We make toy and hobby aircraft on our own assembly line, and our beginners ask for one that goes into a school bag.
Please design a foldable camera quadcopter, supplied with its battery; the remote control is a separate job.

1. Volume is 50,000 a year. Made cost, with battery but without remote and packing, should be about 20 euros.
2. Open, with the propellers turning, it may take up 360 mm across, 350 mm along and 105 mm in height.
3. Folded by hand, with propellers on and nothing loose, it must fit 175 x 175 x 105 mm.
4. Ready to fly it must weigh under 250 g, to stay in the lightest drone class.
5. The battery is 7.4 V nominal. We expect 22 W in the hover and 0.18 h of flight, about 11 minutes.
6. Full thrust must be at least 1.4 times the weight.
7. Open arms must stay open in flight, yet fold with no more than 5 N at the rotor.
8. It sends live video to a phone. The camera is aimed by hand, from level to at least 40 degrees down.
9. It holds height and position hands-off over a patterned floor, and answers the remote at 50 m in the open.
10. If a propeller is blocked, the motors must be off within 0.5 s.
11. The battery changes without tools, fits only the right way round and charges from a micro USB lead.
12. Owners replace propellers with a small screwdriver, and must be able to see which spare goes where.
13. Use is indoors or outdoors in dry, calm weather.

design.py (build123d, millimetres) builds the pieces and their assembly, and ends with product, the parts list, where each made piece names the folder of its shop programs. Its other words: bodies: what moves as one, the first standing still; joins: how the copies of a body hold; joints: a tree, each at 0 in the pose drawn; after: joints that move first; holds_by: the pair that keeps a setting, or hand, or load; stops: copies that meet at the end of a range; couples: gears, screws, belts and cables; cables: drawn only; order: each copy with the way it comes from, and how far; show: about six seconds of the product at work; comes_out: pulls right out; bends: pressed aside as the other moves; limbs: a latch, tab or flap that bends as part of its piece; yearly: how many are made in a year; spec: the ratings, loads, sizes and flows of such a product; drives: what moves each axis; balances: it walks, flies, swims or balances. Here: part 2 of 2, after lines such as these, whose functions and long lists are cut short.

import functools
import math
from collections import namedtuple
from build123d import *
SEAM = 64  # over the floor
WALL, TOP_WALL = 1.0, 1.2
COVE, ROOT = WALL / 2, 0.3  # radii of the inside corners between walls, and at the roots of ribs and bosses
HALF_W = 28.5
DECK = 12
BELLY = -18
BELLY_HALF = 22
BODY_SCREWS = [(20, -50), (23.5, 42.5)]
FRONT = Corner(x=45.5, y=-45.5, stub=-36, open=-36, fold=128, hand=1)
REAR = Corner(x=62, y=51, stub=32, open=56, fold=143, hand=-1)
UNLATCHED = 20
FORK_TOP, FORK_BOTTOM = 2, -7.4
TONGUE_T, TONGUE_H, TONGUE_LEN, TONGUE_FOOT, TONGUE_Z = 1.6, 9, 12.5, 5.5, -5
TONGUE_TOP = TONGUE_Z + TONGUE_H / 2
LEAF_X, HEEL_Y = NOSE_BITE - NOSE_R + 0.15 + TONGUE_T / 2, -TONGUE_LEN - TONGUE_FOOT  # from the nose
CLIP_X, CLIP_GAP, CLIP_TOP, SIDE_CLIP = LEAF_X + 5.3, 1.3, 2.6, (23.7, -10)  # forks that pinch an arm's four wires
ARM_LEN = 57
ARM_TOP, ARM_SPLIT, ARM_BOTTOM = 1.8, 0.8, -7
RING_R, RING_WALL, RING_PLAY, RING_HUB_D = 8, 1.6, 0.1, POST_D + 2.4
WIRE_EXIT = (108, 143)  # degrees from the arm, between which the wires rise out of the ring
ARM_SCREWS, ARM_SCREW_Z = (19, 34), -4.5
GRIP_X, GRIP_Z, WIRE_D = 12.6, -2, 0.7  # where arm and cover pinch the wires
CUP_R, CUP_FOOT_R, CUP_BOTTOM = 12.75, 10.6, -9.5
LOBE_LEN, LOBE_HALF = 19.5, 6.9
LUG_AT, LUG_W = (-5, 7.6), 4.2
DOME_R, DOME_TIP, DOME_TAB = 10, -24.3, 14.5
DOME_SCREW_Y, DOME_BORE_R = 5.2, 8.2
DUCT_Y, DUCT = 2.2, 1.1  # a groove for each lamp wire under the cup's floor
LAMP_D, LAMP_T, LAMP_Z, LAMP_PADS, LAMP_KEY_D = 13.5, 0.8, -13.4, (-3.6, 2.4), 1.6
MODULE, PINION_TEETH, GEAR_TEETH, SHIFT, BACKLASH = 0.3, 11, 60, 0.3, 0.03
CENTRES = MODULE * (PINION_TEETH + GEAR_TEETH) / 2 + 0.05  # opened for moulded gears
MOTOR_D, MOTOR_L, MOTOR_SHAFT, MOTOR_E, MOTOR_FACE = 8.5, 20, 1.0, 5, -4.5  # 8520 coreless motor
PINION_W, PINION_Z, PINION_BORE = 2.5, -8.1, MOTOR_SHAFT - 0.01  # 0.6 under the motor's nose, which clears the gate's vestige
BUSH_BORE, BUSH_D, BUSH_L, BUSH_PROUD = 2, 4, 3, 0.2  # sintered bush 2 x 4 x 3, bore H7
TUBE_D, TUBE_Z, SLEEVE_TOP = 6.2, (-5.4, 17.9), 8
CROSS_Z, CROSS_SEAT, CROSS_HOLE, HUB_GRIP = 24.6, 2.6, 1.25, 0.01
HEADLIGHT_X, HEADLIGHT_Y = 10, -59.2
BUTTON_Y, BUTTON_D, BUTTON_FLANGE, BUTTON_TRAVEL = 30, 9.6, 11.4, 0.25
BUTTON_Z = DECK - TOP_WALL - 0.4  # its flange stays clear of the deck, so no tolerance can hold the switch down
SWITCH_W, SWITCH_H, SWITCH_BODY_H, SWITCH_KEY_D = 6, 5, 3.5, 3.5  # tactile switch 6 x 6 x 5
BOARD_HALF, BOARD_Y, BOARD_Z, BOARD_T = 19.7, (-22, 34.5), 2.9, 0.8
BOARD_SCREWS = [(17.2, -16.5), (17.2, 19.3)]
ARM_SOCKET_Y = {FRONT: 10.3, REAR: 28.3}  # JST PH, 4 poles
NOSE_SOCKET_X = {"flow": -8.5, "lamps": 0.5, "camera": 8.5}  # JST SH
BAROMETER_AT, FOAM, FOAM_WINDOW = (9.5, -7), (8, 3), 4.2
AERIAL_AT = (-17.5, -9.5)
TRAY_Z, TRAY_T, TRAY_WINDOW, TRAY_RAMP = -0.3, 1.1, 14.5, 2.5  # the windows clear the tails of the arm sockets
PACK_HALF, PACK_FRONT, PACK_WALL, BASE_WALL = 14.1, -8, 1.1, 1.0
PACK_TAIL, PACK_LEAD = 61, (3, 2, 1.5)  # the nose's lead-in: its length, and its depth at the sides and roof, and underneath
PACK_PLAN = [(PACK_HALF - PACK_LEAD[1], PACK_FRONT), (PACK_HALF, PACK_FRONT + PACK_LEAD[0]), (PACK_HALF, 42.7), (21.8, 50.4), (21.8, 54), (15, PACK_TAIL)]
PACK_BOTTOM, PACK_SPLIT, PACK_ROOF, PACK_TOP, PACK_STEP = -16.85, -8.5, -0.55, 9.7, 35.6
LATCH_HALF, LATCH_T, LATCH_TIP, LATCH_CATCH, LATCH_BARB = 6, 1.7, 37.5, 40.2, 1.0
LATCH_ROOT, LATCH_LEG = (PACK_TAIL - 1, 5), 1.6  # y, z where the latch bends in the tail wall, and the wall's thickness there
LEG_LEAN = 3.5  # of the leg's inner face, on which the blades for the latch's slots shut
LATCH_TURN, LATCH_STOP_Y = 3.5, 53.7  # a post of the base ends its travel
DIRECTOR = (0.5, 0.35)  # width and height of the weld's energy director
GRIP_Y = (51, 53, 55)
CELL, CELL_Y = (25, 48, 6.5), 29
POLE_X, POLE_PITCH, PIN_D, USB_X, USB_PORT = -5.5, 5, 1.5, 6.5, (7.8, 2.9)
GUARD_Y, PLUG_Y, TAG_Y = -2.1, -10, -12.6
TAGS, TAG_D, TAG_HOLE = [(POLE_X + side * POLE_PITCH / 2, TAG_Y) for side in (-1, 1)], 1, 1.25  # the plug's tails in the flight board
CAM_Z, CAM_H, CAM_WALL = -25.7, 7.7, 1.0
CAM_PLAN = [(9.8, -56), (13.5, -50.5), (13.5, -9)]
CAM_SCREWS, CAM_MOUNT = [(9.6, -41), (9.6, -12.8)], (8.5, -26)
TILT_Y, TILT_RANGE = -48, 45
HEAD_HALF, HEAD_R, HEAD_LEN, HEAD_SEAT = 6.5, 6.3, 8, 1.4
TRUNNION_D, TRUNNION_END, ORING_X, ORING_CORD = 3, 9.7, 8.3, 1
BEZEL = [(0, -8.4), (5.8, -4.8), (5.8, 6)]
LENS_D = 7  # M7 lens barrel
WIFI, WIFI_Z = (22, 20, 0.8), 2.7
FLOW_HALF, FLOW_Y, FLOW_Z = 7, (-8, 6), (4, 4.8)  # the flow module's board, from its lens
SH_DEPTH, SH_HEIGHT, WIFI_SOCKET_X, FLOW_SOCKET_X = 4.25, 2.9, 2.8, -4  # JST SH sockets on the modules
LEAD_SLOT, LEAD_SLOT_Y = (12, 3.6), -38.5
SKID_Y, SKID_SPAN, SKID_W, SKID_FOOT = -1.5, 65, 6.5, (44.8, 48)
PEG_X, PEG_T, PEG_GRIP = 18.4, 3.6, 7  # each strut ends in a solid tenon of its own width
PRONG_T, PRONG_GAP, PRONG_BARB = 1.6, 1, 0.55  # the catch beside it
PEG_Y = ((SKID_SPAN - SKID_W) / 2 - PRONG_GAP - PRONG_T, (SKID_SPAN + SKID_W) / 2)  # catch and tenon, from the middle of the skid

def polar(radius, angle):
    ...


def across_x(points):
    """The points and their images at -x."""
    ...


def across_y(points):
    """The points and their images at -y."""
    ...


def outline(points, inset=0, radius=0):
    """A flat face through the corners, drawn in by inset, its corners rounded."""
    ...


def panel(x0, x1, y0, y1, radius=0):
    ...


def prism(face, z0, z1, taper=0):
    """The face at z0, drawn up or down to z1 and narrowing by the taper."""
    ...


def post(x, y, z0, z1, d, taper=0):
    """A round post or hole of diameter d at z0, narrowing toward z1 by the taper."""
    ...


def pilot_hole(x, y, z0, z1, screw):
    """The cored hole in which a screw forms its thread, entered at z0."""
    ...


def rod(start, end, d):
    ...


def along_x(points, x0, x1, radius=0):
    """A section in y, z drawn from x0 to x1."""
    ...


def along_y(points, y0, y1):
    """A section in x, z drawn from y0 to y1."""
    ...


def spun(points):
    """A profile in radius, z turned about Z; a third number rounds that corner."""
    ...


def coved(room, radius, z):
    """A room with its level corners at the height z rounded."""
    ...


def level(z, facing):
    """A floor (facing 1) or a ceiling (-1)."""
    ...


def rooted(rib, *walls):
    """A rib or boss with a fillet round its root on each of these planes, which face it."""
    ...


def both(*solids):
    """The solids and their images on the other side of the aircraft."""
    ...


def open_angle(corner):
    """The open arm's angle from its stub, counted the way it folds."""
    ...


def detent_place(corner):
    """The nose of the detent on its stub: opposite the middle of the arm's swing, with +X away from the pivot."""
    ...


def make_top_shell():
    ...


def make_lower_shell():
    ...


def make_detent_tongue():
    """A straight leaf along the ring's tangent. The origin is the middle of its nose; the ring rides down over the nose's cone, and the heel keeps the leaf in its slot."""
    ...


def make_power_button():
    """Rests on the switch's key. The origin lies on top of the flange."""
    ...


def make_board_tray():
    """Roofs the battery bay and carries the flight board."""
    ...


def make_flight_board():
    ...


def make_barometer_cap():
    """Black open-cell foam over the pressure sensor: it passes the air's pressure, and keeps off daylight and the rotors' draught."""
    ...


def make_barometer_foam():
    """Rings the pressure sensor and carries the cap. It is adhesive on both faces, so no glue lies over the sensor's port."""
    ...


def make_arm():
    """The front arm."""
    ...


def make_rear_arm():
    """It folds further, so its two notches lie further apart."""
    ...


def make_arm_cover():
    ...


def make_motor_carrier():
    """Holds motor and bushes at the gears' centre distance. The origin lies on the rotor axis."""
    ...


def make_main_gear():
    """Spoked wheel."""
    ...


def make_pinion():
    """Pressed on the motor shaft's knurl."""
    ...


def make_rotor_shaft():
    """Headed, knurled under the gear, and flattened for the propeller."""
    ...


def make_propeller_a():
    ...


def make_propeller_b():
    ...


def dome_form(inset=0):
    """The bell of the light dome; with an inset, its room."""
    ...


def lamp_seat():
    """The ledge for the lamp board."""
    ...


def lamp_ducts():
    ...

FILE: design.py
def make_light_dome():
    """The origin lies on the rotor axis."""
    keel = CUP_BOTTOM - DUCT - WALL
    with BuildPart() as dome:
        add(dome_form())
        add(prism(panel(-DOME_TAB, -4, 0.2 - LOBE_HALF, LOBE_HALF - 0.2, radius=2.5), CUP_BOTTOM, CUP_BOTTOM - WALL))
        add(along_y([(-DOME_TAB, CUP_BOTTOM), (0.1 - DOME_TAB, keel), (-9.5, keel), (-5, keel - 2.8), (-5, CUP_BOTTOM)], -DUCT_Y - 1.5, DUCT_Y + 1.5))  # blends the tab into the bell
        add([dome_form(1.05), post(0, 0, CUP_BOTTOM, 0, 2 * DOME_BORE_R)], mode=Mode.SUBTRACT)
        add([lamp_seat(), *lamp_ducts()], mode=Mode.SUBTRACT)
        add(post(LAMP_D / 2, 0, LAMP_Z - 3, LAMP_Z + LAMP_T + 0.6, LAMP_KEY_D, 1) & dome_form(0.5))  # turns the lamp board's pads to the grooves
        with Locations(*[(-CENTRES, y, CUP_BOTTOM) for y in (-DOME_SCREW_Y, DOME_SCREW_Y)]):
            Hole(0.8, 1.5)
        add(post(-CENTRES, 0, CUP_BOTTOM, CUP_BOTTOM - 0.6, MOTOR_SHAFT + 0.5), mode=Mode.SUBTRACT)  # clears the motor shaft
    return dome.part


def make_lamp_board():
    with BuildPart() as board:
        with BuildSketch():
            Circle(LAMP_D / 2)
            with Locations((LAMP_D / 2, 0)):
                Circle(LAMP_KEY_D / 2 + 0.15, mode=Mode.SUBTRACT)
        extrude(amount=LAMP_T)
    return board.part


PEG_TOP, SKID_KNEE = BELLY + PEG_GRIP + 2.5, (PEG_X + 0.4, BELLY - 3)
SKID_SECTION = [(PEG_X - PEG_T / 2, PEG_TOP - 2), (PEG_X - PEG_T / 2 + 0.7, PEG_TOP), (PEG_X + PEG_T / 2 - 0.7, PEG_TOP), (PEG_X + PEG_T / 2, PEG_TOP - 2), (PEG_X + PEG_T / 2, BELLY),
                (BELLY_HALF - 0.3, BELLY), (SKID_FOOT[1], -SEAM), (SKID_FOOT[0], -SEAM), SKID_KNEE, (PEG_X - PEG_T / 2, BELLY - 1)]


def make_skid():
    """The tenons carry the landing's moment; the prongs beside them only click in, behind the sockets' rims."""
    (face, outer), inner, catch = PEG_Y, (SKID_SPAN - SKID_W) / 2, BELLY + PEG_GRIP + 0.1
    tenon = [(inner, BELLY), (outer, BELLY), (outer, PEG_TOP - 2), (outer - 0.7, PEG_TOP - 0.6), (inner, PEG_TOP - 0.6)]
    prong = [(face, BELLY), (face, catch), (face - PRONG_BARB, catch), (face - PRONG_BARB, catch + 0.5), (face + 0.5, catch + 2.4), (face + PRONG_T, catch + 2.4), (face + PRONG_T, BELLY)]
    bracket = [(inner, BELLY), (face, BELLY), (face, BELLY - 2), (inner, BELLY - 5)]
    with BuildPart() as skid:
        with BuildSketch(Plane.YZ):
            add(panel(-outer, outer, -SEAM, BELLY))
            fillet(vertices().group_by(Axis.Y)[0], 9)
            add(panel(-inner, inner, 5 - SEAM, 0, radius=4.5), mode=Mode.SUBTRACT)
            add([outline([(end * y, z) for y, z in shape]) for end in (-1, 1) for shape in (tenon, bracket, prong)])
        extrude(amount=SKID_FOOT[1] + 1)
        add(along_y(SKID_SECTION, -outer - 1, outer + 1), mode=Mode.INTERSECT)
    return skid.part


def pack_ports():
    """Openings for the power socket and the micro USB socket, on the seam of the case."""
    return [prism(panel(x - w / 2, x + w / 2, PACK_FRONT - 1, PACK_FRONT + 2), PACK_SPLIT - h / 2, PACK_SPLIT + h / 2) for x, w, h in ((POLE_X, 10.2, 5.2), (USB_X, *USB_PORT))]


def pack_nose(z, drop):
    """The plane of the nose's lead-in, which leaves the height z and lies so much lower at the front; it faces outward."""
    return Plane((0, PACK_FRONT + PACK_LEAD[0], z), z_dir=(0, -abs(drop), math.copysign(PACK_LEAD[0], drop)))


def pack_base_form(inset=0, cove=0):
    with BuildPart() as form:
        add(coved(prism(outline(across_x(PACK_PLAN), inset, 1.5), PACK_SPLIT, PACK_BOTTOM + inset, 1), cove, PACK_BOTTOM + inset))
        split(bisect_by=pack_nose(PACK_BOTTOM, -PACK_LEAD[2]).offset(-inset), keep=Keep.BOTTOM)
    return form.part


def energy_director():
    """A ridge along the middle of the base's rim. It melts away against the lid's flat rim."""
    plan, (width, height) = across_x(PACK_PLAN), DIRECTOR
    outside, inside = (prism(outline(plan, (BASE_WALL - side * width) / 2, 1.5), PACK_SPLIT, PACK_SPLIT + height, side * 30) for side in (1, -1))
    return outside - inside


def make_battery_base():
    inside, tail, floor = PACK_HALF - PACK_WALL, PACK_TAIL - PACK_WALL, PACK_BOTTOM + BASE_WALL
    rib = lambda plan, top: rooted(prism(plan, floor - 0.5, top, 0.55), level(floor, 1))
    with BuildPart() as base:
        add([pack_base_form(), energy_director()])
        add([pack_base_form(BASE_WALL, COVE), *pack_ports()], mode=Mode.SUBTRACT)
        for y in (GUARD_Y - 1.95, GUARD_Y + 0.55):  # hold the protection board and locate the lid
            add(both(rib(panel(inside - 2, inside + 0.4, y, y + 1.4), PACK_SPLIT), prism(panel(inside - 1.9, inside - 0.1, y + 0.1, y + 1.3), PACK_SPLIT, PACK_SPLIT + 2)))
        add(prism(panel(0.1 - inside, inside - 0.1, GUARD_Y - 0.55, GUARD_Y + 0.55), floor, floor + 1), mode=Mode.SUBTRACT)  # the board's square edge reaches the floor
        stop = PACK_TOP - LATCH_T - (LATCH_ROOT[0] - LATCH_STOP_Y) * math.sin(math.radians(LATCH_TURN))
        for plan, top in ((panel(-3.2, 3.2, LATCH_STOP_Y - 0.2, LATCH_STOP_Y + 1.3), stop), (panel(-0.7, 0.7, LATCH_STOP_Y + 0.5, tail - 1.5), stop - 1.5), (panel(-0.6, 0.6, tail - 2.5, tail + 0.4), PACK_SPLIT)):
            add(rib(plan, top))  # a ribbed post behind the cells takes the thumb once the latch is free
        add(both(rib(panel(9, 10.4, tail - 2.5, tail + 0.4), PACK_SPLIT), prism(panel(9.1, 10.3, tail - 2.4, tail - 0.1), PACK_SPLIT, PACK_SPLIT + 2)))
    return base.part


def pack_lid_form(inset=0, cove=0):
    plan, roof, top = outline(across_x(PACK_PLAN), inset, 1.5), PACK_ROOF - inset, PACK_TOP - inset
    step = Plane((0, PACK_STEP + inset, PACK_TOP), z_dir=(0, PACK_TOP - roof, -0.2))
    with BuildPart() as form:
        add(coved(prism(plan, PACK_SPLIT, roof, 1), cove, roof))
        split(bisect_by=pack_nose(PACK_ROOF, PACK_LEAD[1]).offset(-inset), keep=Keep.BOTTOM)
        add(coved(prism(plan, PACK_SPLIT, top, 1).split(step), cove, top))
    return form.part


def latch_slot():
    with BuildPart() as slot:
        with BuildSketch(Plane.XY.offset(PACK_TOP - PACK_WALL)):
            add(panel(-LATCH_HALF - 1, LATCH_HALF + 1, LATCH_TIP - 1, PACK_TAIL))
            add(panel(-LATCH_HALF, LATCH_HALF, LATCH_TIP, PACK_TAIL), mode=Mode.SUBTRACT)
        extrude(amount=PACK_WALL)
    return slot.part


def leg_face(z):
    """y, z of a point on the inner face of the latch's leg."""
    return PACK_TAIL - 0.3 - LATCH_LEG + (LATCH_ROOT[1] - z) * math.tan(math.radians(LEG_LEAN)), z


def tail_slots():
    """The latch's slots run on down the tail wall and end round."""
    plan = [(LATCH_HALF, DECK), (LATCH_HALF, PACK_TOP - LATCH_T), (LATCH_HALF + 0.04, LATCH_ROOT[1]), (LATCH_HALF + 0.96, LATCH_ROOT[1]), (LATCH_HALF + 1, PACK_TOP - LATCH_T), (LATCH_HALF + 1, DECK)]
    span = (PACK_TAIL - 3, PACK_TAIL + 1)
    wall = along_x([leg_face(0), leg_face(DECK), (span[1], DECK), (span[1], 0)], 0, PACK_HALF)
    return both((along_y(plan, *span) + rod(*[(LATCH_HALF + 0.5, y, LATCH_ROOT[1]) for y in span], 0.92)) & wall)


def make_battery_lid():
    under, wall, buried = PACK_TOP - LATCH_T, PACK_TAIL - PACK_WALL / 2, PACK_TOP - PACK_WALL / 2
    leg = [leg_face(buried), leg_face(LATCH_ROOT[1] - 3), (wall - 0.3, PACK_SPLIT + 2), (wall - 0.1, PACK_SPLIT + 2), (wall - 0.1, buried)]
    tongue = [(LATCH_TIP, buried), (LATCH_TIP, under), (leg_face(under)[0] - 0.8, under), leg_face(under - 0.8), leg_face(buried)]
    with BuildPart() as lid:
        add(pack_lid_form())
        add([pack_lid_form(PACK_WALL, COVE), *pack_ports()], mode=Mode.SUBTRACT)
        add(pack_lid_form(PACK_WALL) & prism(panel(-LATCH_HALF - 1, LATCH_HALF + 1, PACK_STEP, LATCH_CATCH), 0, PACK_TOP), mode=Mode.SUBTRACT)  # no cove under the slot at the latch's tip
        add([along_x(leg, -LATCH_HALF - 2.1, LATCH_HALF + 2.1), along_x(tongue, -LATCH_HALF, LATCH_HALF)])  # stiffen the latch and its leg, and back the slots
        add([latch_slot(), *tail_slots()], mode=Mode.SUBTRACT)
        add(along_x([(LATCH_TIP, PACK_TOP), (LATCH_CATCH, PACK_TOP), (LATCH_CATCH, PACK_TOP + LATCH_BARB), (LATCH_CATCH - 0.6, PACK_TOP + LATCH_BARB)], 2 - LATCH_HALF, LATCH_HALF - 2))
        add([prism(panel(1 - LATCH_HALF, LATCH_HALF - 1, y - 0.5, y + 0.5), PACK_TOP, PACK_TOP + 0.7, 10) for y in GRIP_Y])
    return lid.part


def camera_form(up, inset=0, cove=0):
    """One half of the camera's housing; with an inset, its room, and with a cove, its corners rounded."""
    return coved(prism(outline(across_x(CAM_PLAN), inset, 2.5 - inset), 0, up * (CAM_H - inset), 4), cove, up * (CAM_H - inset))


def camera_ribs(up, *ribs):
    """Ribs and bosses in one half, with their root fillets, kept inside its skin."""
    return [rooted(rib, level(up * (CAM_H - CAM_WALL), -up)) & camera_form(up, CAM_WALL / 4) for rib in ribs]


def camera_openings(up):
    """The lens head's bay and the trunnions' seats in one half. The lower half's bay runs through the floor, whose edge stops the tilted head."""
    gap, inside = HEAD_HALF + 0.35, CAM_H - CAM_WALL
    stop = TILT_Y + (HEAD_R - 0.03) / math.cos(math.radians(TILT_RANGE)) - inside * (1 - math.tan(math.radians(1)))
    back, end = (TILT_Y, inside) if up > 0 else (stop, -CAM_H)
    seats = both(rod((gap - 1, TILT_Y, 0), (TRUNNION_END + 1, TILT_Y, 0), TRUNNION_D + 0.2),
                 rod((ORING_X - 0.7, TILT_Y, 0), (ORING_X + 0.7, TILT_Y, 0), TRUNNION_D + 1.65 * ORING_CORD))
    return [prism(panel(-gap, gap, -60, back), 0, end, 1), *seats]


def camera_half(up):
    with BuildPart() as half:
        add(camera_form(up))
        add(camera_form(up, CAM_WALL, COVE), mode=Mode.SUBTRACT)
        saddle = prism(panel(HEAD_HALF + 0.2, TRUNNION_END + 0.2, TILT_Y - 3.6, CAM_SCREWS[0][1] - 1), up * (CAM_H - 0.5), 0, 0.7)
        add(both(*camera_ribs(up, saddle)))
        add(camera_openings(up), mode=Mode.SUBTRACT)
    return half.part


def make_camera_top():
    roof = CAM_H - CAM_WALL
    with BuildPart() as top:
        add(camera_half(1))
        for x, y in CAM_SCREWS:
            add(both(*camera_ribs(1, post(x, y, roof + 0.5, 0, 3.9, 0.7))))
            add(both(pilot_hole(x, y, 0, roof - 0.5, 1.7)), mode=Mode.SUBTRACT)
        add(both(*camera_ribs(1, post(*CAM_MOUNT, roof + 0.5, WIFI_Z + WIFI[2], 4, 1))))  # carry the WiFi board
        add(both(post(*CAM_MOUNT, 0, CAM_H, 1.9)), mode=Mode.SUBTRACT)
        add(prism(panel(-3, 3, TILT_Y - 7, TILT_Y - 6), roof, HEAD_R - 0.09))  # stops the head when level
        with BuildSketch(Plane.XY.offset(roof)):
            with Locations((0, LEAD_SLOT_Y)):
                SlotOverall(*LEAD_SLOT)
        extrude(amount=CAM_WALL, mode=Mode.SUBTRACT)
    return top.part


def camera_wells():
    return both(*[post(x, y, -CAM_H, -1.2, 3.8, 0.7) for x, y in CAM_SCREWS])


def make_camera_bottom():
    floor = CAM_WALL - CAM_H
    with BuildPart() as bottom:
        add(camera_half(-1))
        add(both(*camera_ribs(-1, *[post(x, y, floor - 0.5, 0, 5.8, 0.7) for x, y in CAM_SCREWS])))
        add([*camera_wells(), *both(*[post(x, y, 0, -2, 1.9) for x, y in CAM_SCREWS])], mode=Mode.SUBTRACT)
        add(camera_ribs(-1, post(0, CAM_MOUNT[1], floor - 0.5, floor + 2.8, 8.1)))  # seat and window of the flow sensor
        add([post(0, CAM_MOUNT[1], floor, 0, 6.1), post(0, CAM_MOUNT[1], floor, -CAM_H, 4.6)], mode=Mode.SUBTRACT)
        middle, side, back = CAM_MOUNT[1], FLOW_HALF + 0.05, CAM_MOUNT[1] + FLOW_Y[1] + 0.1  # three ribs take the flow module's board one way only
        plans = [panel(side, side + 1.1, middle - 6, middle + 4), panel(-side - 1.1, -side, middle - 6, middle + 4), panel(-3, 3, back, back + 1.1)]
        add(camera_ribs(-1, *[prism(plan, floor - 0.5, floor + FLOW_Z[1], 0.6) for plan in plans]))
        with Locations((0, -15.5, floor)):  # cooling holes
            with GridLocations(3.2, 3.2, 3, 2):
                Hole(0.8, 2)
    return bottom.part


def head_room():
    """The lens module's room in the head, which opens to the front."""
    room = Plane.XZ * prism(panel(1.2 - HEAD_HALF, HEAD_HALF - 1.2, 1.2 - HEAD_R, HEAD_R - 1.2), HEAD_LEN, -HEAD_SEAT, 0.6)
    return [room, Plane.XZ * prism(panel(-3.8, 3.8, -2.6, 2.6), -HEAD_SEAT, -4.3, 1)]


def make_lens_head():
    """The origin lies on the tilt axis; it looks along -Y."""
    with BuildPart() as head:
        add(rod((-HEAD_HALF, 0, 0), (HEAD_HALF, 0, 0), 2 * HEAD_R))
        add(Plane.XZ * prism(panel(-HEAD_HALF, HEAD_HALF, -HEAD_R, HEAD_R), 0, -HEAD_R - 1, 1), mode=Mode.INTERSECT)
        add(Plane.XZ * prism(panel(-HEAD_HALF, HEAD_HALF, -HEAD_R, HEAD_R), 0, HEAD_LEN, 0.8))
        add(both(Plane.YZ * spun([(0, HEAD_HALF - 0.5), (TRUNNION_D / 2, HEAD_HALF - 0.5), (TRUNNION_D / 2, TRUNNION_END - 0.3), (TRUNNION_D / 2 - 0.3, TRUNNION_END), (0, TRUNNION_END)])))
        add(head_room(), mode=Mode.SUBTRACT)
        add(Plane.XZ * prism(panel(-3.2, 3.2, -0.6, 0.6), 0, -HEAD_R), mode=Mode.SUBTRACT)  # for the flat flex
    return head.part


def make_lens_bezel():
    """Shield-shaped; the origin lies on the head's front face, and it looks along +Z."""
    with BuildPart() as bezel:
        add(prism(outline(across_x(BEZEL), radius=1.6), 0, 1, 8))
        add(post(0, 0, 1, 1.5, LENS_D + 2.6, 20))
        add(prism(panel(1.3 - HEAD_HALF, HEAD_HALF - 1.3, 1.3 - HEAD_R, HEAD_R - 1.3, radius=1), 0, -0.6))  # spigot
        Hole(LENS_D / 2 + 0.1)
    return bezel.part


# Bought parts
@functools.cache
def make_screw(d, length):
    """Pan-head screw for plastics, with a cross recess."""
    head, high = 0.95 * d, 0.83 * d
    with BuildPart() as screw:
        add(spun([(0, -length), (0.1 * d, -length), (d / 2, 0.8 * d - length), (d / 2, 0), (head, 0), (head, 0.48 * d), (0.65 * d, high), (0, high)]))
        with BuildSketch(Plane.XY.offset(high)):
            Rectangle(d, 0.22 * d)
            Rectangle(0.22 * d, d)
        extrude(amount=-0.5 * d, mode=Mode.SUBTRACT)
    return screw.part


def make_motor_can():
    """The front face lies on z = 0 and the shaft points down."""
    with BuildPart() as can:
        Cylinder(MOTOR_D / 2, MOTOR_L, align=(Align.CENTER, Align.CENTER, Align.MIN))
        fillet(can.edges().group_by(Axis.Z)[0], 0.4)
        add(post(0, 0, 0, -0.5, 3))
        add([post(0, 0, MOTOR_L - 0.4, MOTOR_L, MOTOR_D - 1), post(0, 0, -0.5, MOTOR_L - 2, MOTOR_SHAFT + 0.06)], mode=Mode.SUBTRACT)
    return can.part


def make_motor_shaft():
    with BuildPart() as shaft:
        add(post(0, 0, -MOTOR_E, MOTOR_L - 3, MOTOR_SHAFT))
        chamfer(shaft.edges().group_by(Axis.Z)[0], 0.1)
        with Locations((0, 0, PINION_Z + PINION_W / 2 - MOTOR_FACE)):  # straight knurl
            with PolarLocations(MOTOR_SHAFT / 2, 8):
                Box(0.14, 0.08, PINION_W - 0.6)
    return shaft.part


def make_bush():
    with BuildPart() as bush:
        Cylinder(BUSH_D / 2 + 0.015, BUSH_L, align=(Align.CENTER, Align.CENTER, Align.MIN))
        chamfer(bush.edges().filter_by(GeomType.CIRCLE), 0.15)
        Hole(BUSH_BORE / 2)
    return bush.part


def make_headlight():
    with BuildPart() as led:
        Cylinder(2.5, 8.6, align=(Align.CENTER, Align.CENTER, Align.MIN))
        fillet(led.edges().sort_by(Axis.Z)[-1], 2.49)
        add(post(0, 0, 0, 1, 5.8))
        with Locations((-1.25, 0, -2), (1.25, 0, -2)):
            Box(0.5, 0.5, 4)
    return led.part


def make_switch_body():
    with BuildPart() as body:
        Box(SWITCH_W, SWITCH_W, SWITCH_BODY_H, align=(Align.CENTER, Align.CENTER, Align.MIN))
        with Locations((0, 0, 0.15)):
            with GridLocations(7.5, 4.5, 2, 2):
                Box(1.5, 0.7, 0.3)
        add(post(0, 0, SWITCH_BODY_H, SWITCH_BODY_H - 0.8 - BUTTON_TRAVEL, SWITCH_KEY_D + 0.2), mode=Mode.SUBTRACT)
    return body.part


def make_switch_key():
    with BuildPart() as key:
        add(post(0, 0, SWITCH_BODY_H - 0.8, SWITCH_H, SWITCH_KEY_D))
    return key.part


def make_cell():
    with BuildPart() as cell:
        Box(*CELL, align=(Align.CENTER, Align.CENTER, Align.MIN))
        fillet(cell.edges().filter_by(Axis.Y), 1.8)
    return cell.part


def make_protection_board():
    """Stands upright; the origin lies on the seam of the case."""
    front, high = PACK_FRONT + 0.1 - GUARD_Y, PACK_SPLIT - PACK_BOTTOM - BASE_WALL
    with BuildPart() as board:
        add(prism(panel(-12.7, 12.7, -0.5, 0.5), -high, 6.8))
        add([prism(panel(POLE_X - 5, POLE_X + 5, front, 0), -2.5, 2.5), prism(panel(USB_X - 3.75, USB_X + 3.75, front, 0), -1.3, 1.3)])
        with Locations((-6, 1.2, -3.5), (0, 1.2, -3.5), (6, 1.2, -3.5)):
            Box(4, 1.5, 4)
        add([rod((POLE_X + x, front, 0), (POLE_X + x, -0.8, 0), PIN_D + 0.1) for x in (-POLE_PITCH / 2, POLE_PITCH / 2)], mode=Mode.SUBTRACT)
        add(prism(panel(USB_X - 3.45, USB_X + 3.45, front, -1.5), -0.9, 0.9), mode=Mode.SUBTRACT)
    return board.part


def make_battery_plug():
    """Hangs under the flight board on two solder tails; its plate slides into the lower shell. The origin lies in the plate, level with the pins."""
    board = BOARD_Z - PACK_SPLIT
    with BuildPart() as plug:
        add(prism(panel(-6.6, 6.6, -0.6, 0.6), -4, 4) + prism(panel(-6.6, 6.6, -0.6, 0.6), -4, -5, 20))
        add(prism(panel(-4.5, 4.5, TAG_Y - PLUG_Y - 1.4, 0), -3, board))
        add([post(x - POLE_X, y - PLUG_Y, board, board + BOARD_T + 1, TAG_D) for x, y in TAGS])
        add([rod((x, 0, 0), (x, 6.6, 0), PIN_D) for x in (-POLE_PITCH / 2, POLE_PITCH / 2)])
    return plug.part


def make_lens_module():
    """Sensor board, square holder and lens barrel; it looks along +Z from the board's back."""
    collar = HEAD_SEAT + HEAD_LEN - 0.65
    with BuildPart() as module:
        add([prism(panel(-5.1, 5.1, -4.9, 4.9), 0, 1), prism(panel(-4.25, 4.25, -4.25, 4.25), 1, 4.5), post(0, 0, 4.5, collar + 1.9, LENS_D), post(0, 0, collar - 1.5, collar, LENS_D + 1)])
        add(post(0, 0, collar + 1.9, collar + 1.3, LENS_D - 1.4, 65), mode=Mode.SUBTRACT)
    return module.part


def sh_socket(x, mouth, z, poles):
    return prism(panel(x - poles / 2 - 1, x + poles / 2 + 1, mouth, mouth + SH_DEPTH), z, z + SH_HEIGHT)

def make_wifi_module():
    with BuildPart() as module:
        Box(*WIFI, align=(Align.CENTER, Align.CENTER, Align.MIN))
        add([prism(panel(-5.8, 5.8, -5, 8), WIFI[2], WIFI[2] + 1.8), prism(panel(-4, 4, -WIFI[1] / 2, 3.5 - WIFI[1] / 2), 0, -1.2), prism(panel(-4, 4, -2, 6), 0, -1)])  # shield, flex socket, processor
        add(sh_socket(WIFI_SOCKET_X, -WIFI[1] / 2, WIFI[2], 3))
        with Locations((-CAM_MOUNT[0], 0), (CAM_MOUNT[0], 0)):
            Hole(1)
    return module.part


def make_flow_module():
    with BuildPart() as module:
        add([post(0, 0, 0, FLOW_Z[0], 6), prism(panel(-FLOW_HALF, FLOW_HALF, *FLOW_Y), *FLOW_Z), prism(panel(-2.5, 2.5, -2.5, 2.5), FLOW_Z[1], FLOW_Z[1] + 0.8)])
        add(sh_socket(FLOW_SOCKET_X, FLOW_Y[0], FLOW_Z[1], 4))
        add(post(0, 0, 0, 0.5, 3.6, 60), mode=Mode.SUBTRACT)
    return module.part


def make_o_ring():
    with BuildPart() as ring:
        Torus((TRUNNION_D + ORING_CORD) / 2, ORING_CORD / 2)
    return ring.part


# Where things stand
Station = namedtuple("Station", "name corner side folded blade clockwise")
STATIONS = [Station("front left", FRONT, 1, 0, 34, True), Station("rear right", REAR, -1, UNLATCHED, 41, True),
            Station("front right", FRONT, -1, 0, 152, False), Station("rear left", REAR, 1, 0, 134, False)]
BODY = Pos(0, 0, SEAM)
CAMERA = BODY * Pos(0, 0, CAM_Z)
HEAD = CAMERA * Pos(0, TILT_Y, 0)
BOARD = BODY * Pos(0, 0, BOARD_Z + BOARD_T)
UPWARD = Rot(180, 0, 0)  # a screw that is driven from below
FORWARD = Rot(90, 0, 0)  # turns +Z to the nose


def heading(station, angle):
    return angle if station.side > 0 else 180 - angle


def pivot_place(station, angle):
    return BODY * Pos(station.side * station.corner.x, station.corner.y) * Rot(0, 0, heading(station, angle))


def fold_sense(station):
    return station.side * station.corner.hand


def arm_place(station):
    return pivot_place(station, station.corner.open + station.corner.hand * station.folded)


def pod_place(station):
    return arm_place(station) * Pos(ARM_LEN, 0)


def rotor_place(station):
    return Pos(pod_place(station).position) * Rot(0, 0, station.blade)


def tongue_place(station):
    return pivot_place(station, station.corner.stub) * Pos(0, 0, TONGUE_Z) * Rot(0 if fold_sense(station) > 0 else 180, 0, 0) * detent_place(station.corner)


def point(place, x=0, y=0, z=0):
    return [round(v, 2) for v in (place * Pos(x, y, z)).position]


if __name__ == "__main__":
    tongue, arm, cover, carrier, dome, lamp_board = make_detent_tongue(), make_arm(), make_arm_cover(), make_motor_carrier(), make_light_dome(), make_lamp_board()
    gear, pinion, rotor_shaft, bush, can, motor_shaft = make_main_gear(), make_pinion(), make_rotor_shaft(), make_bush(), make_motor_can(), make_motor_shaft()
    propeller_a, propeller_b, skid, headlight, cell, o_ring = make_propeller_a(), make_propeller_b(), make_skid(), make_headlight(), make_cell(), make_o_ring()
    rear_arm = make_rear_arm()
    pods = [pod_place(s) for s in STATIONS]
    motors = [pod * Pos(-CENTRES, 0, MOTOR_FACE) for pod in pods]
    assembly = Compound(children=[
        BODY * make_lower_shell(),  # Lower shell-1
        BODY * make_top_shell(),  # Top shell-1
        BODY * Pos(0, BUTTON_Y, BUTTON_Z) * make_power_button(),  # Power button-1
        BODY * Pos(0, 0, TRAY_Z) * make_board_tray(),  # Board tray-1
        BODY * Pos(0, 0, BOARD_Z) * make_flight_board(),  # Flight board-1
        BOARD * Pos(*BAROMETER_AT) * make_barometer_foam(),  # Barometer foam-1
        BOARD * Pos(*BAROMETER_AT, FOAM[1]) * make_barometer_cap(),  # Barometer cap-1
        BOARD * Pos(0, BUTTON_Y) * make_switch_body(),  # Switch body-1
        BOARD * Pos(0, BUTTON_Y) * make_switch_key(),  # Switch key-1
        BODY * Pos(POLE_X, PLUG_Y, PACK_SPLIT) * make_battery_plug(),  # Battery plug-1
        *[BODY * Pos(x, HEADLIGHT_Y) * FORWARD * headlight for x in (HEADLIGHT_X, -HEADLIGHT_X)],  # Headlight
        *[tongue_place(s) * tongue for s in STATIONS],  # Detent tongue
        *[arm_place(s) * arm for s in STATIONS if s.corner is FRONT],  # Arm
        *[arm_place(s) * rear_arm for s in STATIONS if s.corner is REAR],  # Rear arm
        *[arm_place(s) * cover for s in STATIONS],  # Arm cover
        *[pod * carrier for pod in pods],  # Motor carrier
        *[pod * Pos(0, 0, z) * bush for pod in pods for z in (TUBE_Z[0] - BUSH_PROUD, TUBE_Z[1] + BUSH_PROUD - BUSH_L)],  # Bush
        *[motor * can for motor in motors],  # Motor can
        *[motor * motor_shaft for motor in motors],  # Motor shaft
        *[pod * Pos(-CENTRES, 0, PINION_Z) * Rot(0, 0, 180 / PINION_TEETH) * pinion for pod in pods],  # Pinion
        *[pod * gear for pod in pods],  # Main gear
        *[rotor_place(s) * rotor_shaft for s in STATIONS],  # Rotor shaft
        *[rotor_place(s) * propeller_a for s in STATIONS if s.clockwise],  # Propeller A
        *[rotor_place(s) * propeller_b for s in STATIONS if not s.clockwise],  # Propeller B
        *[pod * dome for pod in pods],  # Light dome
        *[pod * Pos(0, 0, LAMP_Z + LAMP_T) * UPWARD * lamp_board for pod in pods],  # Lamp board
        *[BODY * Pos(0, SKID_Y) * Rot(0, 0, turn) * skid for turn in (0, 180)],  # Skid
        CAMERA * make_camera_top(),  # Camera top-1
        CAMERA * make_camera_bottom(),  # Camera bottom-1
        HEAD * make_lens_head(),  # Lens head-1
        HEAD * Pos(0, -HEAD_LEN) * FORWARD * make_lens_bezel(),  # Lens bezel-1
        HEAD * Pos(0, HEAD_SEAT) * FORWARD * make_lens_module(),  # Lens module-1
        *[HEAD * Pos(x, 0) * Rot(0, 90, 0) * o_ring for x in (ORING_X, -ORING_X)],  # Friction ring
        CAMERA * Pos(0, CAM_MOUNT[1], WIFI_Z) * make_wifi_module(),  # WiFi module-1
        CAMERA * Pos(0, CAM_MOUNT[1], CAM_WALL - CAM_H) * make_flow_module(),  # Flow module-1
        BODY * make_battery_base(),  # Battery base-1
        BODY * make_battery_lid(),  # Battery lid-1
        *[BODY * Pos(0, CELL_Y, PACK_BOTTOM + BASE_WALL + k * CELL[2]) * cell for k in (0, 1)],  # Cell
        BODY * Pos(0, GUARD_Y, PACK_SPLIT) * make_protection_board(),  # Protection board-1
        *[pivot_place(s, 0) * Pos(0, 0, FORK_TOP - 1.2) * UPWARD * make_screw(2, 6) for s in STATIONS],  # Pivot screw
        *[BODY * Pos(x, y, -1.2) * UPWARD * make_screw(2, 6) for x, y in across_x(BODY_SCREWS)],  # Shell screw
        *[BOARD * Pos(x, y) * make_screw(1.7, 8) for x, y in across_x(BOARD_SCREWS)],  # Board screw
        *[CAMERA * Pos(x, y, WIFI_Z) * UPWARD * make_screw(1.7, 10) for x, y in across_x([CAM_MOUNT])],  # Mount screw
        *[CAMERA * Pos(x, y, -1.2) * UPWARD * make_screw(1.7, 5) for x, y in across_x(CAM_SCREWS)],  # Camera screw
        *[arm_place(s) * Pos(x, 0, ARM_SCREW_Z) * UPWARD * make_screw(1.7, 5) for s in STATIONS for x in ARM_SCREWS],  # Cover screw
        *[pod * Pos(x, y, ARM_SPLIT - WALL) * UPWARD * make_screw(1.7, 5) for pod in pods for x, y in across_y([LUG_AT])],  # Carrier screw
        *[pod * Pos(-CENTRES, y, CUP_BOTTOM - WALL) * UPWARD * make_screw(1.4, 4) for pod in pods for y in (DOME_SCREW_Y, -DOME_SCREW_Y)],  # Dome screw
        *[rotor_place(s) * Pos(0, -CROSS_SEAT, CROSS_Z) * FORWARD * make_screw(1.2, 6) for s in STATIONS],  # Propeller screw
    ])


def cable(d, finish, *stops):
    """A lead through (body, point) stops, heading at each from the one before to the one after."""
    spots = [Vector(p) for _, p in stops]
    ways = [((spots[min(k + 1, len(spots) - 1)] - p).normalized() if k < len(spots) - 1 else Vector()) + ((p - spots[k - 1]).normalized() if k else Vector()) for k, p in enumerate(spots)]
    return {"d": d, "finish": finish, "through": [[body, p, [round(v, 2) for v in way.normalized()]] for (body, p), way in zip(stops, ways)]}


def pod_leads(side, to_motor):
    """About the rotor axis: a motor lead arches under the hood's ridge; a lamp wire stays under the cup's floor until it is behind the pinion's wall."""
    if to_motor:
        cap, bend, back = MOTOR_FACE + MOTOR_L - 0.4, 3 * WIRE_D, -CENTRES - MOTOR_D / 2 - 0.65
        arch = [(back + bend + polar(bend, a)[0], side * 0.4, cap + polar(bend, a)[1]) for a in range(0, 181, 45)]
        return [*arch, (back - 0.1, side * 0.4, 9), (back - 0.4, side * 0.4, 2), (back - 3.5, side * 2.4, -1.4)]
    duct = CUP_BOTTOM - DUCT / 2
    way = [(LAMP_PADS[0], LAMP_PADS[1], LAMP_Z + LAMP_T), (-4.3, 2.3, -10.9), (-6, DUCT_Y, duct), (-9.5, DUCT_Y, duct), (-13, DUCT_Y, duct), (-14.6, DUCT_Y, -9.4), (-15.3, 2.3, -7.9), (-16.4, 2.7, -5.6), (-19, 3.4, -4)]
    return [(x, side * y, z) for x, y, z in way]


def arm_wires(station):
    """Motor and lamp pairs: along the arm's channel, round the hub in the roofed groove, and up where the ring faces the stub at half fold.
    From there to the stub's clip the way changes by 5 mm over the whole fold, and the wires bow inside the stub.
    Pin 1 of each socket reaches its lamp board's plus pad, so on the arms that fold clockwise the wires lie in the reverse order."""
    corner, sense, link = station.corner, fold_sense(station), f"{station.name} arm"
    arm, pod, stub = arm_place(station), pod_place(station), pivot_place(station, corner.stub)
    colours = ("red", "blue") if station.clockwise else ("white", "black")
    groove = (RING_HUB_D / 2 + RING_R - RING_WALL) / 2
    wires = []
    for pole, colour in enumerate(("red", *colours, "black")):
        lane = pole if sense > 0 else 3 - pole
        across, to_motor = lane - 1.5, lane in (1, 2)
        side, deck = math.copysign(1, across), 0.4 + WIRE_D * to_motor  # its place in the clips
        start = [point(pod, *p) for p in pod_leads(sense * side, to_motor)]
        channel = [(x, side * 3.4, -1.5 if to_motor else -2.5) for x in ARM_SCREWS[::-1]] + [(x, across * 1.2, GRIP_Z) for x in (GRIP_X + 1.4, GRIP_X - 1.4)]
        level, rise = -0.6 - 0.8 * (3 - lane), WIRE_EXIT[1] - 5 - 8 * lane
        ring = [(7.8, 1.4 + 0.5 * across, (GRIP_Z + level) / 2), *[(*polar(groove, a), level) for a in (38, 64, rise - 24)], (*polar(groove, rise - 6), level + 0.9), (*polar(groove, rise), ARM_TOP + 0.2)]
        leaves = rise + open_angle(corner) + station.folded
        mouth, clip, behind = (detent_place(corner) * Pos(CLIP_X + side * CLIP_GAP / 4, HEEL_Y + y, TONGUE_TOP + deck) for y in (2, 0, -2))
        bow = [(*polar(groove + 1.2, leaves + 16), 3.8), (-11.5, 0.4 * mouth.position.Y + 1.5 + 0.8 * across, 1.6), *[tuple(p.position) for p in (mouth, clip, behind)]]
        pin_y = ARM_SOCKET_Y[corner] + 2 * (pole - 1.5) * station.side
        if corner is FRONT:
            x, y = SIDE_CLIP[0] + side * CLIP_GAP / 4, SIDE_CLIP[1]
            run = [point(BODY, station.side * x, y + step, TONGUE_TOP + deck) for step in (-14, -2, 2)] + [point(BODY, station.side * (x + 0.6), pin_y - 4, 3.6)]
        else:
            run = [point(stub, -33, sense * (2 - across), 1.3 * (side + to_motor) - 0.6), point(BODY, station.side * (HALF_W - 2.5), pin_y, 2)]  # a half twist, one over the other
        socket = [point(BOARD, station.side * (BOARD_HALF + out), pin_y, 2.2) for out in (1.5, -1)]
        wires.append(cable(WIRE_D, f"{colour} pvc", *[(link, p) for p in start], *[(link, point(arm, x, sense * y, z)) for x, y, z in channel + ring],
                           *[("frame", point(stub, x, sense * y, z)) for x, y, z in bow], *[("frame", p) for p in run + socket]))
    return wires


def body_wires():
    front, pin_z, leads_y = BOARD_Y[0], BOARD_Z + BOARD_T + 1.5, HEADLIGHT_Y + 4
    fixed = lambda d, finish, *spots, on="frame": cable(d, finish, *[(on, point(BODY, *p)) for p in spots])
    wires = []
    for side, colour in ((1, "red"), (-1, "black")):
        x, pin = side * (HEADLIGHT_X + 1.25), NOSE_SOCKET_X["lamps"] + side * 0.5
        wires.append(fixed(0.7, f"{colour} pvc", (x, leads_y, 0), (x, leads_y + 3, 0.5), (side * 3, -40, 5), (pin, -27, pin_z), (pin, front + 1, pin_z)))
    inner = HEADLIGHT_X - 1.25
    wires.append(fixed(0.7, "white pvc", (inner, leads_y, 0), (inner - 0.4, leads_y + 2, 0), (0, leads_y + 5, 0), (0.4 - inner, leads_y + 2, 0), (-inner, leads_y, 0)))
    wifi_y, wifi_z = CAM_MOUNT[1] - WIFI[1] / 2, CAM_Z + WIFI_Z + WIFI[2] + SH_HEIGHT / 2
    flow_y, flow_z = CAM_MOUNT[1] + FLOW_Y[0], CAM_Z - CAM_H + CAM_WALL + FLOW_Z[1] + SH_HEIGHT / 2
    for pin, colour in ((-1, "red"), (0, "black"), (1, "yellow")):
        x, pole = NOSE_SOCKET_X["camera"] + pin, WIFI_SOCKET_X + pin
        wires.append(fixed(0.7, f"{colour} pvc", (pole, wifi_y, wifi_z), (pole, wifi_y - 1.8, wifi_z + 0.7), (pole, LEAD_SLOT_Y, -16), (x - 2, -39, -2), (x, -28, pin_z), (x, front + 1, pin_z)))
    for pin, colour in ((-1.5, "red"), (-0.5, "black"), (0.5, "white"), (1.5, "green")):
        x, pole, slot, row = NOSE_SOCKET_X["flow"] + pin, FLOW_SOCKET_X + pin, -4.4 + math.copysign(0.4, pin), LEAD_SLOT_Y + 0.8 * (abs(pin) - 1)  # beside the lens's flex
        wires.append(fixed(0.7, f"{colour} pvc", (pole, flow_y, flow_z), (slot, row + 1.3, flow_z + 0.5), (slot, row, -21), (slot, row, -16),
                           (x + 2, -39, -2), (x, -28, pin_z), (x, front + 1, pin_z)))
    wires.append(cable(0.3, "black polyimide", ("lens head", point(HEAD, 0, HEAD_SEAT, 0)), ("lens head", point(HEAD, 0, HEAD_R + 0.3, 0)), ("frame", point(HEAD, 0, HEAD_R + 2.2, -2.6)),
                       ("frame", point(CAMERA, 0, -37.6, WIFI_Z - 0.9)), ("frame", point(CAMERA, 0, CAM_MOUNT[1] - WIFI[1] / 2, WIFI_Z - 0.6))))
    x, y = AERIAL_AT
    wires.append(fixed(0.8, "grey pvc", (x, y, BOARD_Z + BOARD_T), (x, y - 1, 6), (x + 1, y - 5, 7.5), (x + 1, y - 30, 7.5)))
    wires.append(fixed(0.8, "grey pvc", (10, -19, CAM_Z + WIFI_Z), (10.6, -20, CAM_Z + 0.4), (11, -24, CAM_Z - 1.5), (11, -36, CAM_Z - 1.5)))
    for x, colour, z in ((-9, "red", PACK_SPLIT + 2.4), (3, "white", PACK_SPLIT + 2.4), (3, "white", PACK_SPLIT - 4.2), (9.5, "black", PACK_SPLIT - 4.2)):
        wires.append(fixed(1.2, f"{colour} silicone", (x, GUARD_Y + 0.5, z), (x, CELL_Y - CELL[1] / 2, z), on="battery"))
    return wires


def copies(name, *numbers):
    return [f"{name}-{n}" for n in numbers]


def pair(name, n):
    """The two copies that belong to the nth arm."""
    return copies(name, 2 * n - 1, 2 * n)


def propeller_copy(n):
    return f"Propeller A-{n}" if n <= 2 else f"Propeller B-{n - 2}"


def arm_copy(n):
    return f"{'Arm' if n % 2 else 'Rear arm'}-{(n + 1) // 2}"


def arm_steps(n, station):
    return [{"group": f"motor {n}", "steps": [{"put": [f"Motor can-{n}", f"Motor shaft-{n}"]}, {"put": [f"Pinion-{n}"], "from": DOWN, "travel": 10}]},
            {"group": f"spindle {n}", "steps": [{"put": [f"Rotor shaft-{n}"]}, {"put": [f"Main gear-{n}"], "from": UP, "travel": 42}]},
            {"group": f"drive {n}", "steps": [
                {"put": [f"Motor carrier-{n}"]}, {"put": [f"Bush-{2 * n - 1}"], "from": DOWN, "travel": 8}, {"put": [f"Bush-{2 * n}"], "from": UP, "travel": 8},
                {"put": [f"@motor {n}"], "from": UP, "travel": 32}, {"put": [f"Arm cover-{n}"], "from": UP, "travel": 28},
                {"put": pair("Carrier screw", n), "from": DOWN, "travel": 16}, {"put": [f"@spindle {n}"], "from": DOWN, "travel": 42},
                {"put": [propeller_copy(n)], "from": UP, "travel": 16}, {"put": [f"Propeller screw-{n}"], "from": [*polar(1, station.blade - 90), 0], "travel": 10}]},
            {"group": f"lamp {n}", "steps": [{"put": [f"Light dome-{n}"]}, {"put": [f"Lamp board-{n}"], "from": UP, "travel": 10}]},
            {"group": f"arm {n}", "steps": [
                {"put": [arm_copy(n)]}, {"put": [f"@lamp {n}"], "from": DOWN, "travel": 10}, {"put": pair("Dome screw", n), "from": DOWN, "travel": 20},
                {"put": [f"@drive {n}"], "from": UP, "travel": 16}, {"put": pair("Cover screw", n), "from": DOWN, "travel": 12}]}]


UP, DOWN, AHEAD, ASTERN = [0, 0, 1], [0, 0, -1], [0, -1, 0], [0, 1, 0]
ARMS = list(enumerate(STATIONS, 1))
BLACK, WHITE = "black plastic", "#f0efe6 plastic"
MOTOR = "coreless motor 8.5 x 20, shaft 1, knurled end, 7.4 V, 50000 rpm, 1.4 A"
SWITCH = "tactile switch 6 x 6 x 5, surface mount, 1.6 N"


def made(folder, material, finish, **more):
    return {"folder": folder, "material": material, "finish": finish, **more}


def aim(station, direction, swung=0, turns=0):
    """The rotor's turn that lays its blades along a direction, with its arm swung so far, after whole turns in its own sense."""
    turn = (direction - station.blade + 90) % 180 - 90 - fold_sense(station) * swung
    return {f"{station.name} rotor": round(turn + 360 * turns * (-1 if station.clockwise else 1))}


def travel(station):
    return station.corner.fold - station.folded


def blades_aside(station):
    """Before an arm is folded alone, its blades are turned across it and its neighbour's out of the way."""
    neighbour = next(s for s in STATIONS if s.side == station.side and s is not station)
    gap = pod_place(neighbour).position - arm_place(station).position
    return aim(station, arm_place(station).orientation.Z + 90) | aim(neighbour, math.degrees(math.atan2(gap.Y, gap.X)) + 90)


def together(moves):
    return {joint: value for move in moves for joint, value in move.items()}


FRONTS, REARS = ([s for s in STATIONS if s.corner is corner] for corner in (FRONT, REAR))
product = {
    "name": "Foldable camera quadcopter",
    "yearly": 50000,
    "pieces": {
        "Lower shell": made("lower_shell", "ABS", BLACK), "Top shell": made("top_shell", "ABS", WHITE), "Power button": made("power_button", "ABS", WHITE),
        "Board tray": made("board_tray", "ABS", BLACK), "Flight board": made("flight_board", "FR4", "green"), "Barometer foam": made("barometer_foam", "foam", "black foam"),
        "Barometer cap": made("barometer_cap", "foam", "black foam"),
        "Detent tongue": made("detent_tongue", "acetal (POM)", BLACK, flexible=True),
        "Arm": made("arm", "ABS", BLACK), "Rear arm": made("rear_arm", "ABS", BLACK), "Arm cover": made("arm_cover", "ABS", BLACK), "Motor carrier": made("motor_carrier", "PA6", BLACK),
        "Pinion": made("pinion", "acetal (POM)", "white plastic"), "Main gear": made("main_gear", "PA6", "white plastic"), "Rotor shaft": made("rotor_shaft", "stainless steel 304", "steel"),
        "Propeller A": made("propeller_a", "PP", BLACK), "Propeller B": made("propeller_b", "PP", BLACK),
        "Light dome": made("light_dome", "PC", "#4a5cff plastic"), "Lamp board": made("lamp_board", "FR4", "white"), "Skid": made("skid", "PP", BLACK),
        "Camera top": made("camera_top", "ABS", BLACK), "Camera bottom": made("camera_bottom", "ABS", BLACK),
        "Lens head": made("lens_head", "ABS", BLACK), "Lens bezel": made("lens_bezel", "ABS", "light grey plastic"),
        "Battery base": made("battery_base", "ABS", BLACK), "Battery lid": made("battery_lid", "ABS", BLACK),
        "Motor can": {"bought": MOTOR, "material": "steel, nickel plated", "finish": "nickel", "grams": 5.5},
        "Motor shaft": {"bought": MOTOR, "material": "stainless steel", "finish": "steel", "grams": 0.14},
        "Bush": {"bought": "sintered bronze bush 2 x 4 x 3", "material": "sintered bronze", "finish": "bronze", "grams": 0.19},
        "Headlight": {"bought": "LED 5", "finish": "white"},
        "Switch body": {"bought": SWITCH, "material": "pa6", "finish": BLACK, "grams": 0.25}, "Switch key": {"bought": SWITCH, "material": "pom", "finish": "grey plastic", "grams": 0.03},
        "Battery plug": {"bought": "right-angle battery connector for boards, 2 poles, 5 mm pitch, 8 A", "material": "pa6 and plated brass", "finish": BLACK, "grams": 1},
        "Cell": {"bought": "lithium polymer pouch cell 652548, 3.7 V, 650 mAh, 20 C", "material": "foil pouch, lithium polymer", "finish": "silver foil", "grams": 15},
        "Protection board": {"bought": "2S battery protection and USB charger module with thermistor and socket, 7.4 V 8 A", "material": "circuit board", "finish": "green", "grams": 1.6},
        "Lens module": {"bought": "camera module 720p, wide-angle M7 lens, flat flex", "material": "plastic and glass", "finish": BLACK, "grams": 1},
        "WiFi module": {"bought": "WiFi video module 2.4 GHz, 5 to 9 V, 1 W", "material": "circuit board", "finish": "dark blue", "grams": 2},
        "Flow module": {"bought": "optical flow sensor module, 3.3 V, serial", "material": "circuit board", "finish": BLACK, "grams": 0.6},
        "Friction ring": {"bought": "ORING 3x1"},
        "Pivot screw": {"bought": "TAPPING 2x6"}, "Shell screw": {"bought": "TAPPING 2x6"}, "Board screw": {"bought": "TAPPING 1.7x8"}, "Mount screw": {"bought": "TAPPING 1.7x10"},
        "Camera screw": {"bought": "TAPPING 1.7x5"}, "Cover screw": {"bought": "TAPPING 1.7x5"}, "Carrier screw": {"bought": "TAPPING 1.7x5"},
        "Dome screw": {"bought": "TAPPING 1.4x4"}, "Propeller screw": {"bought": "TAPPING 1.2x6"},
    },
    "bodies": {
        "frame": ["Lower shell-1"],
        **{f"{s.name} arm": [arm_copy(n), *(f"{name}-{n}" for name in ("Arm cover", "Motor carrier", "Motor can", "Light dome", "Lamp board")),
                             *(c for name in ("Bush", "Cover screw", "Carrier screw", "Dome screw") for c in pair(name, n))] for n, s in ARMS},
        **{f"{s.name} propeller": [propeller_copy(n), f"Rotor shaft-{n}", f"Main gear-{n}", f"Propeller screw-{n}"] for n, s in ARMS},
        **{f"{s.name} armature": [f"Motor shaft-{n}", f"Pinion-{n}"] for n, s in ARMS},
        "lens head": ["Lens head-1", "Lens bezel-1", "Lens module-1"],
        "button": ["Power button-1", "Switch key-1"],  # the button only lies on the key, with 0.4 of lift under the deck
        "battery": ["Battery base-1", "Battery lid-1", "Cell-1", "Cell-2", "Protection board-1"],
    },
    "joins": [
        *[join for n, _ in ARMS for join in (
            [f"Detent tongue-{n}", "Lower shell-1", "press"], [f"Motor can-{n}", f"Motor carrier-{n}", "press"], [f"Pinion-{n}", f"Motor shaft-{n}", "press"],
            [f"Main gear-{n}", f"Rotor shaft-{n}", "press"], [propeller_copy(n), f"Rotor shaft-{n}", "press"],
            [f"Lamp board-{n}", f"Light dome-{n}", "glue"], *[[bush, f"Motor carrier-{n}", "press"] for bush in pair("Bush", n)])],
        ["Skid-1", "Lower shell-1", "snap"], ["Skid-2", "Lower shell-1", "snap"], ["Switch body-1", "Flight board-1", "solder"], ["Battery plug-1", "Flight board-1", "solder"],
        ["Barometer foam-1", "Flight board-1", "glue"], ["Barometer cap-1", "Barometer foam-1", "glue"],
        ["Lens bezel-1", "Lens head-1", "glue"], ["Flow module-1", "Camera bottom-1", "glue"],
        ["Battery lid-1", "Battery base-1", "weld"], ["Cell-1", "Battery base-1", "glue"], ["Cell-2", "Cell-1", "glue"],  # the cells lie on double-sided tape
    ],
    "joints": [
        *[joint for n, s in ARMS for joint in (
            {"name": f"{s.name} fold", "type": "hinge", "on": "frame", "moves": f"{s.name} arm", "at": point(arm_place(s)), "axis": [0, 0, fold_sense(s)],
             "range": [-s.folded, travel(s)], "holds_by": [f"Detent tongue-{n}", arm_copy(n)], "after": blades_aside(s)},
            {"name": f"{s.name} rotor", "type": "hinge", "on": f"{s.name} arm", "moves": f"{s.name} propeller", "at": point(pod_place(s), z=ARM_TOP), "axis": UP},
            {"name": f"{s.name} motor", "type": "hinge", "on": f"{s.name} arm", "moves": f"{s.name} armature", "at": point(pod_place(s), -CENTRES), "axis": UP})],
        {"name": "camera tilt", "type": "hinge", "on": "frame", "moves": "lens head", "at": point(HEAD), "axis": [1, 0, 0], "range": [0, TILT_RANGE], "holds_by": ["Friction ring-1", "Lens head-1"]},
        {"name": "power", "type": "slide", "on": "frame", "moves": "button", "at": point(BODY, 0, BUTTON_Y, DECK), "axis": DOWN, "range": [0, BUTTON_TRAVEL], "holds_by": ["Switch key-1", "Switch body-1"]},
        {"name": "battery", "type": "slide", "on": "frame", "moves": "battery", "at": point(BODY, 0, CELL_Y, PACK_SPLIT), "axis": ASTERN, "range": [0, 62], "comes_out": True,
         "holds_by": ["Battery lid-1", "Top shell-1"], "after": {"battery latch": LATCH_TURN}},
    ],
    "limbs": [{"name": "battery latch", "of": "Battery lid-1", "box": [[-LATCH_HALF - 0.5, LATCH_TIP - 0.5, LATCH_ROOT[1]], [LATCH_HALF + 0.5, PACK_TAIL + 0.5, DECK]],
               "at": point(BODY, 0, *LATCH_ROOT), "axis": [1, 0, 0], "range": [0, LATCH_TURN]}],
    "stops": [*[{"joint": f"{s.name} fold", "at": end - s.folded, "between": [arm_copy(n), "Lower shell-1"]} for n, s in ARMS for end in (0, s.corner.fold)],
              {"joint": "camera tilt", "at": 0, "between": ["Lens head-1", "Camera top-1"]}, {"joint": "camera tilt", "at": TILT_RANGE, "between": ["Lens head-1", "Camera bottom-1"]},
              {"joint": "power", "at": BUTTON_TRAVEL, "between": ["Switch key-1", "Switch body-1"]},
              {"joint": "battery", "at": 0, "between": ["Battery base-1", "Lower shell-1"]}],
    "bends": [[f"Detent tongue-{n}", arm_copy(n)] for n, _ in ARMS],
    "couples": [{"follows": f"{s.name} motor", "drive": f"{s.name} rotor", "ratio": -GEAR_TEETH / PINION_TEETH, "between": [f"Pinion-{n}", f"Main gear-{n}"]} for n, s in ARMS],
    # A rotor hovers at 5,800 rpm and 5.3 mN m; full throttle gives 7,500 rpm and, from all four, 1.6 times the weight.
    "drives": [{"joint": f"{s.name} rotor", "by": [f"Motor can-{n}", f"Motor shaft-{n}"], "rated": 0.0065, "peak": 0.009, "speed": 45000} for n, s in ARMS],
    "balances": True,
    # Supply: two cells, 7.4 V 650 mAh -> protection board (8 A) -> battery plug (8 A), soldered into the flight board at J1 and J10.
    # The pack's shape and its off-centre socket let it in one way only.
    # VBAT, 7.4 V (8.4 V charged), 3 A hovering, 5.9 A at full throttle, 7.5 A at most: four motors, four pod lamps (15 mA each), headlights (14 mA), WiFi module (0.15 A).
    # +3V3 from regulator U5, 60 mA: processor U1, inertial sensor U2, barometer U3, radio U4, flow module, red lamp.
    # Motors: low-side switches Q1 to Q4 and freewheel diodes, by pins 2 and 3 of the arm sockets J2 to J5 (2 A, one pin-out for all four) and 28 AWG wires.
    # A winding has 0.96 ohm and would stall at 7.7 A, so each switch has a 30 milliohm shunt (R31 to R34) that U1 reads in every PWM period.
    # U1 holds each motor to 1.8 A, also in starts and climbs, and stops all four when one sits at that limit below 40% duty for 0.3 s: a blocked rotor takes 3 W.
    # Pod lamps: pins 1 and 4 of the same sockets, switched by Q5. Headlights: a ready-made pair in series, on J7, also by Q5.
    # WiFi module: J8 and USART1, switched by Q6. Flow module: J6 and USART2, switched by Q7. Their leads have a plug at each end, so the camera comes off a closed body.
    # Power button: SW1 wakes U1, or stops the motors and puts it to sleep.
    # There are no brakes or encoders; gate resistors keep the motors off whenever U1 doesn't drive them. The two grey wires are aerials and end free.
    "cables": [*[wire for s in STATIONS for wire in arm_wires(s)], *body_wires()],
    "order": [
        *[step for n, s in ARMS for step in arm_steps(n, s)],
        {"group": "board", "steps": [{"put": ["Flight board-1"]}, {"put": ["Switch body-1", "Switch key-1"], "from": UP, "travel": 8}, {"put": ["Battery plug-1"], "from": DOWN, "travel": 6},
                                     *[{"put": [layer], "from": UP, "travel": 8} for layer in ("Barometer foam-1", "Barometer cap-1")]]},
        {"group": "top", "steps": [{"put": ["Top shell-1"]}, {"put": ["Power button-1"], "from": DOWN, "travel": 18}]},
        {"group": "head", "steps": [{"put": ["Lens head-1"]}, {"put": ["Lens module-1"], "from": AHEAD, "travel": 14}, {"put": ["Lens bezel-1"], "from": AHEAD, "travel": 8},
                                    {"put": ["Friction ring-1"], "from": [1, 0, 0], "travel": 6}, {"put": ["Friction ring-2"], "from": [-1, 0, 0], "travel": 6}]},
        {"group": "chin", "steps": [{"put": ["Camera bottom-1"]}, {"put": ["Flow module-1"], "from": UP, "travel": 10}]},
        {"group": "pack", "steps": [{"put": ["Battery base-1"]}, {"put": ["Cell-1"], "from": UP, "travel": 14}, {"put": ["Cell-2"], "from": UP, "travel": 10},
                                    {"put": ["Protection board-1"], "from": UP, "travel": 16}, {"put": ["Battery lid-1"], "from": UP, "travel": 14}]},
        {"put": ["Lower shell-1"]},
        {"put": [*copies("Detent tongue", 1, 2, 3, 4), *copies("Headlight", 1, 2)], "from": UP, "travel": 22},
        {"put": ["Board tray-1"], "from": UP, "travel": 10}, {"put": ["@board"], "from": UP, "travel": 22}, {"put": copies("Board screw", 1, 2, 3, 4), "from": UP, "travel": 16},
        # The camera and the arms go on while the body is open, so that all their leads are plugged into the flight board from above.
        {"put": ["Camera top-1"], "from": DOWN, "travel": 16}, {"put": ["WiFi module-1"], "from": DOWN, "travel": 12}, {"put": copies("Mount screw", 1, 2), "from": DOWN, "travel": 16},
        {"put": ["@head"], "from": DOWN, "travel": 16}, {"put": ["@chin"], "from": DOWN, "travel": 14}, {"put": copies("Camera screw", 1, 2, 3, 4), "from": DOWN, "travel": 16},
        *[{"put": [f"@arm {n}"], "from": UP, "travel": 30} for n, _ in ARMS],
        {"put": ["@top"], "from": UP, "travel": 32},
        {"put": [*copies("Pivot screw", 1, 2, 3, 4), *copies("Shell screw", 1, 2, 3, 4)], "from": DOWN, "travel": 34},
        {"put": copies("Skid", 1, 2), "from": DOWN, "travel": 26},
        {"put": ["@pack"], "from": ASTERN, "travel": 75},
    ],
    "show": [
        {"move": {"rear right fold": -UNLATCHED, "power": BUTTON_TRAVEL}, "seconds": 0.5}, {"move": {"power": 0}, "light": True, "seconds": 0.2},
        {"move": together(aim(s, 0, -s.folded, 5) for s in STATIONS) | {"camera tilt": TILT_RANGE}, "seconds": 2.4, "steady": True},
        {"move": together([*(aim(s, 90, travel(s), 6) for s in FRONTS), *(aim(s, 0, -s.folded, 6) for s in REARS)]) | {"camera tilt": 0}, "seconds": 0.8},
        {"move": {f"{s.name} fold": travel(s) for s in FRONTS}, "seconds": 1.1},
        {"move": together({f"{s.name} fold": 70 - s.folded} | aim(s, 90, 70 - s.folded, 6) for s in REARS), "seconds": 0.6},
        {"move": together({f"{s.name} fold": travel(s)} | aim(s, 90, travel(s), 6) for s in REARS), "seconds": 0.6},
    ],
    "spec": {"size": [325, 315, 95], "grams": 165, "volts": 7.4, "watts": 22, "run_hours": 0.18},
}
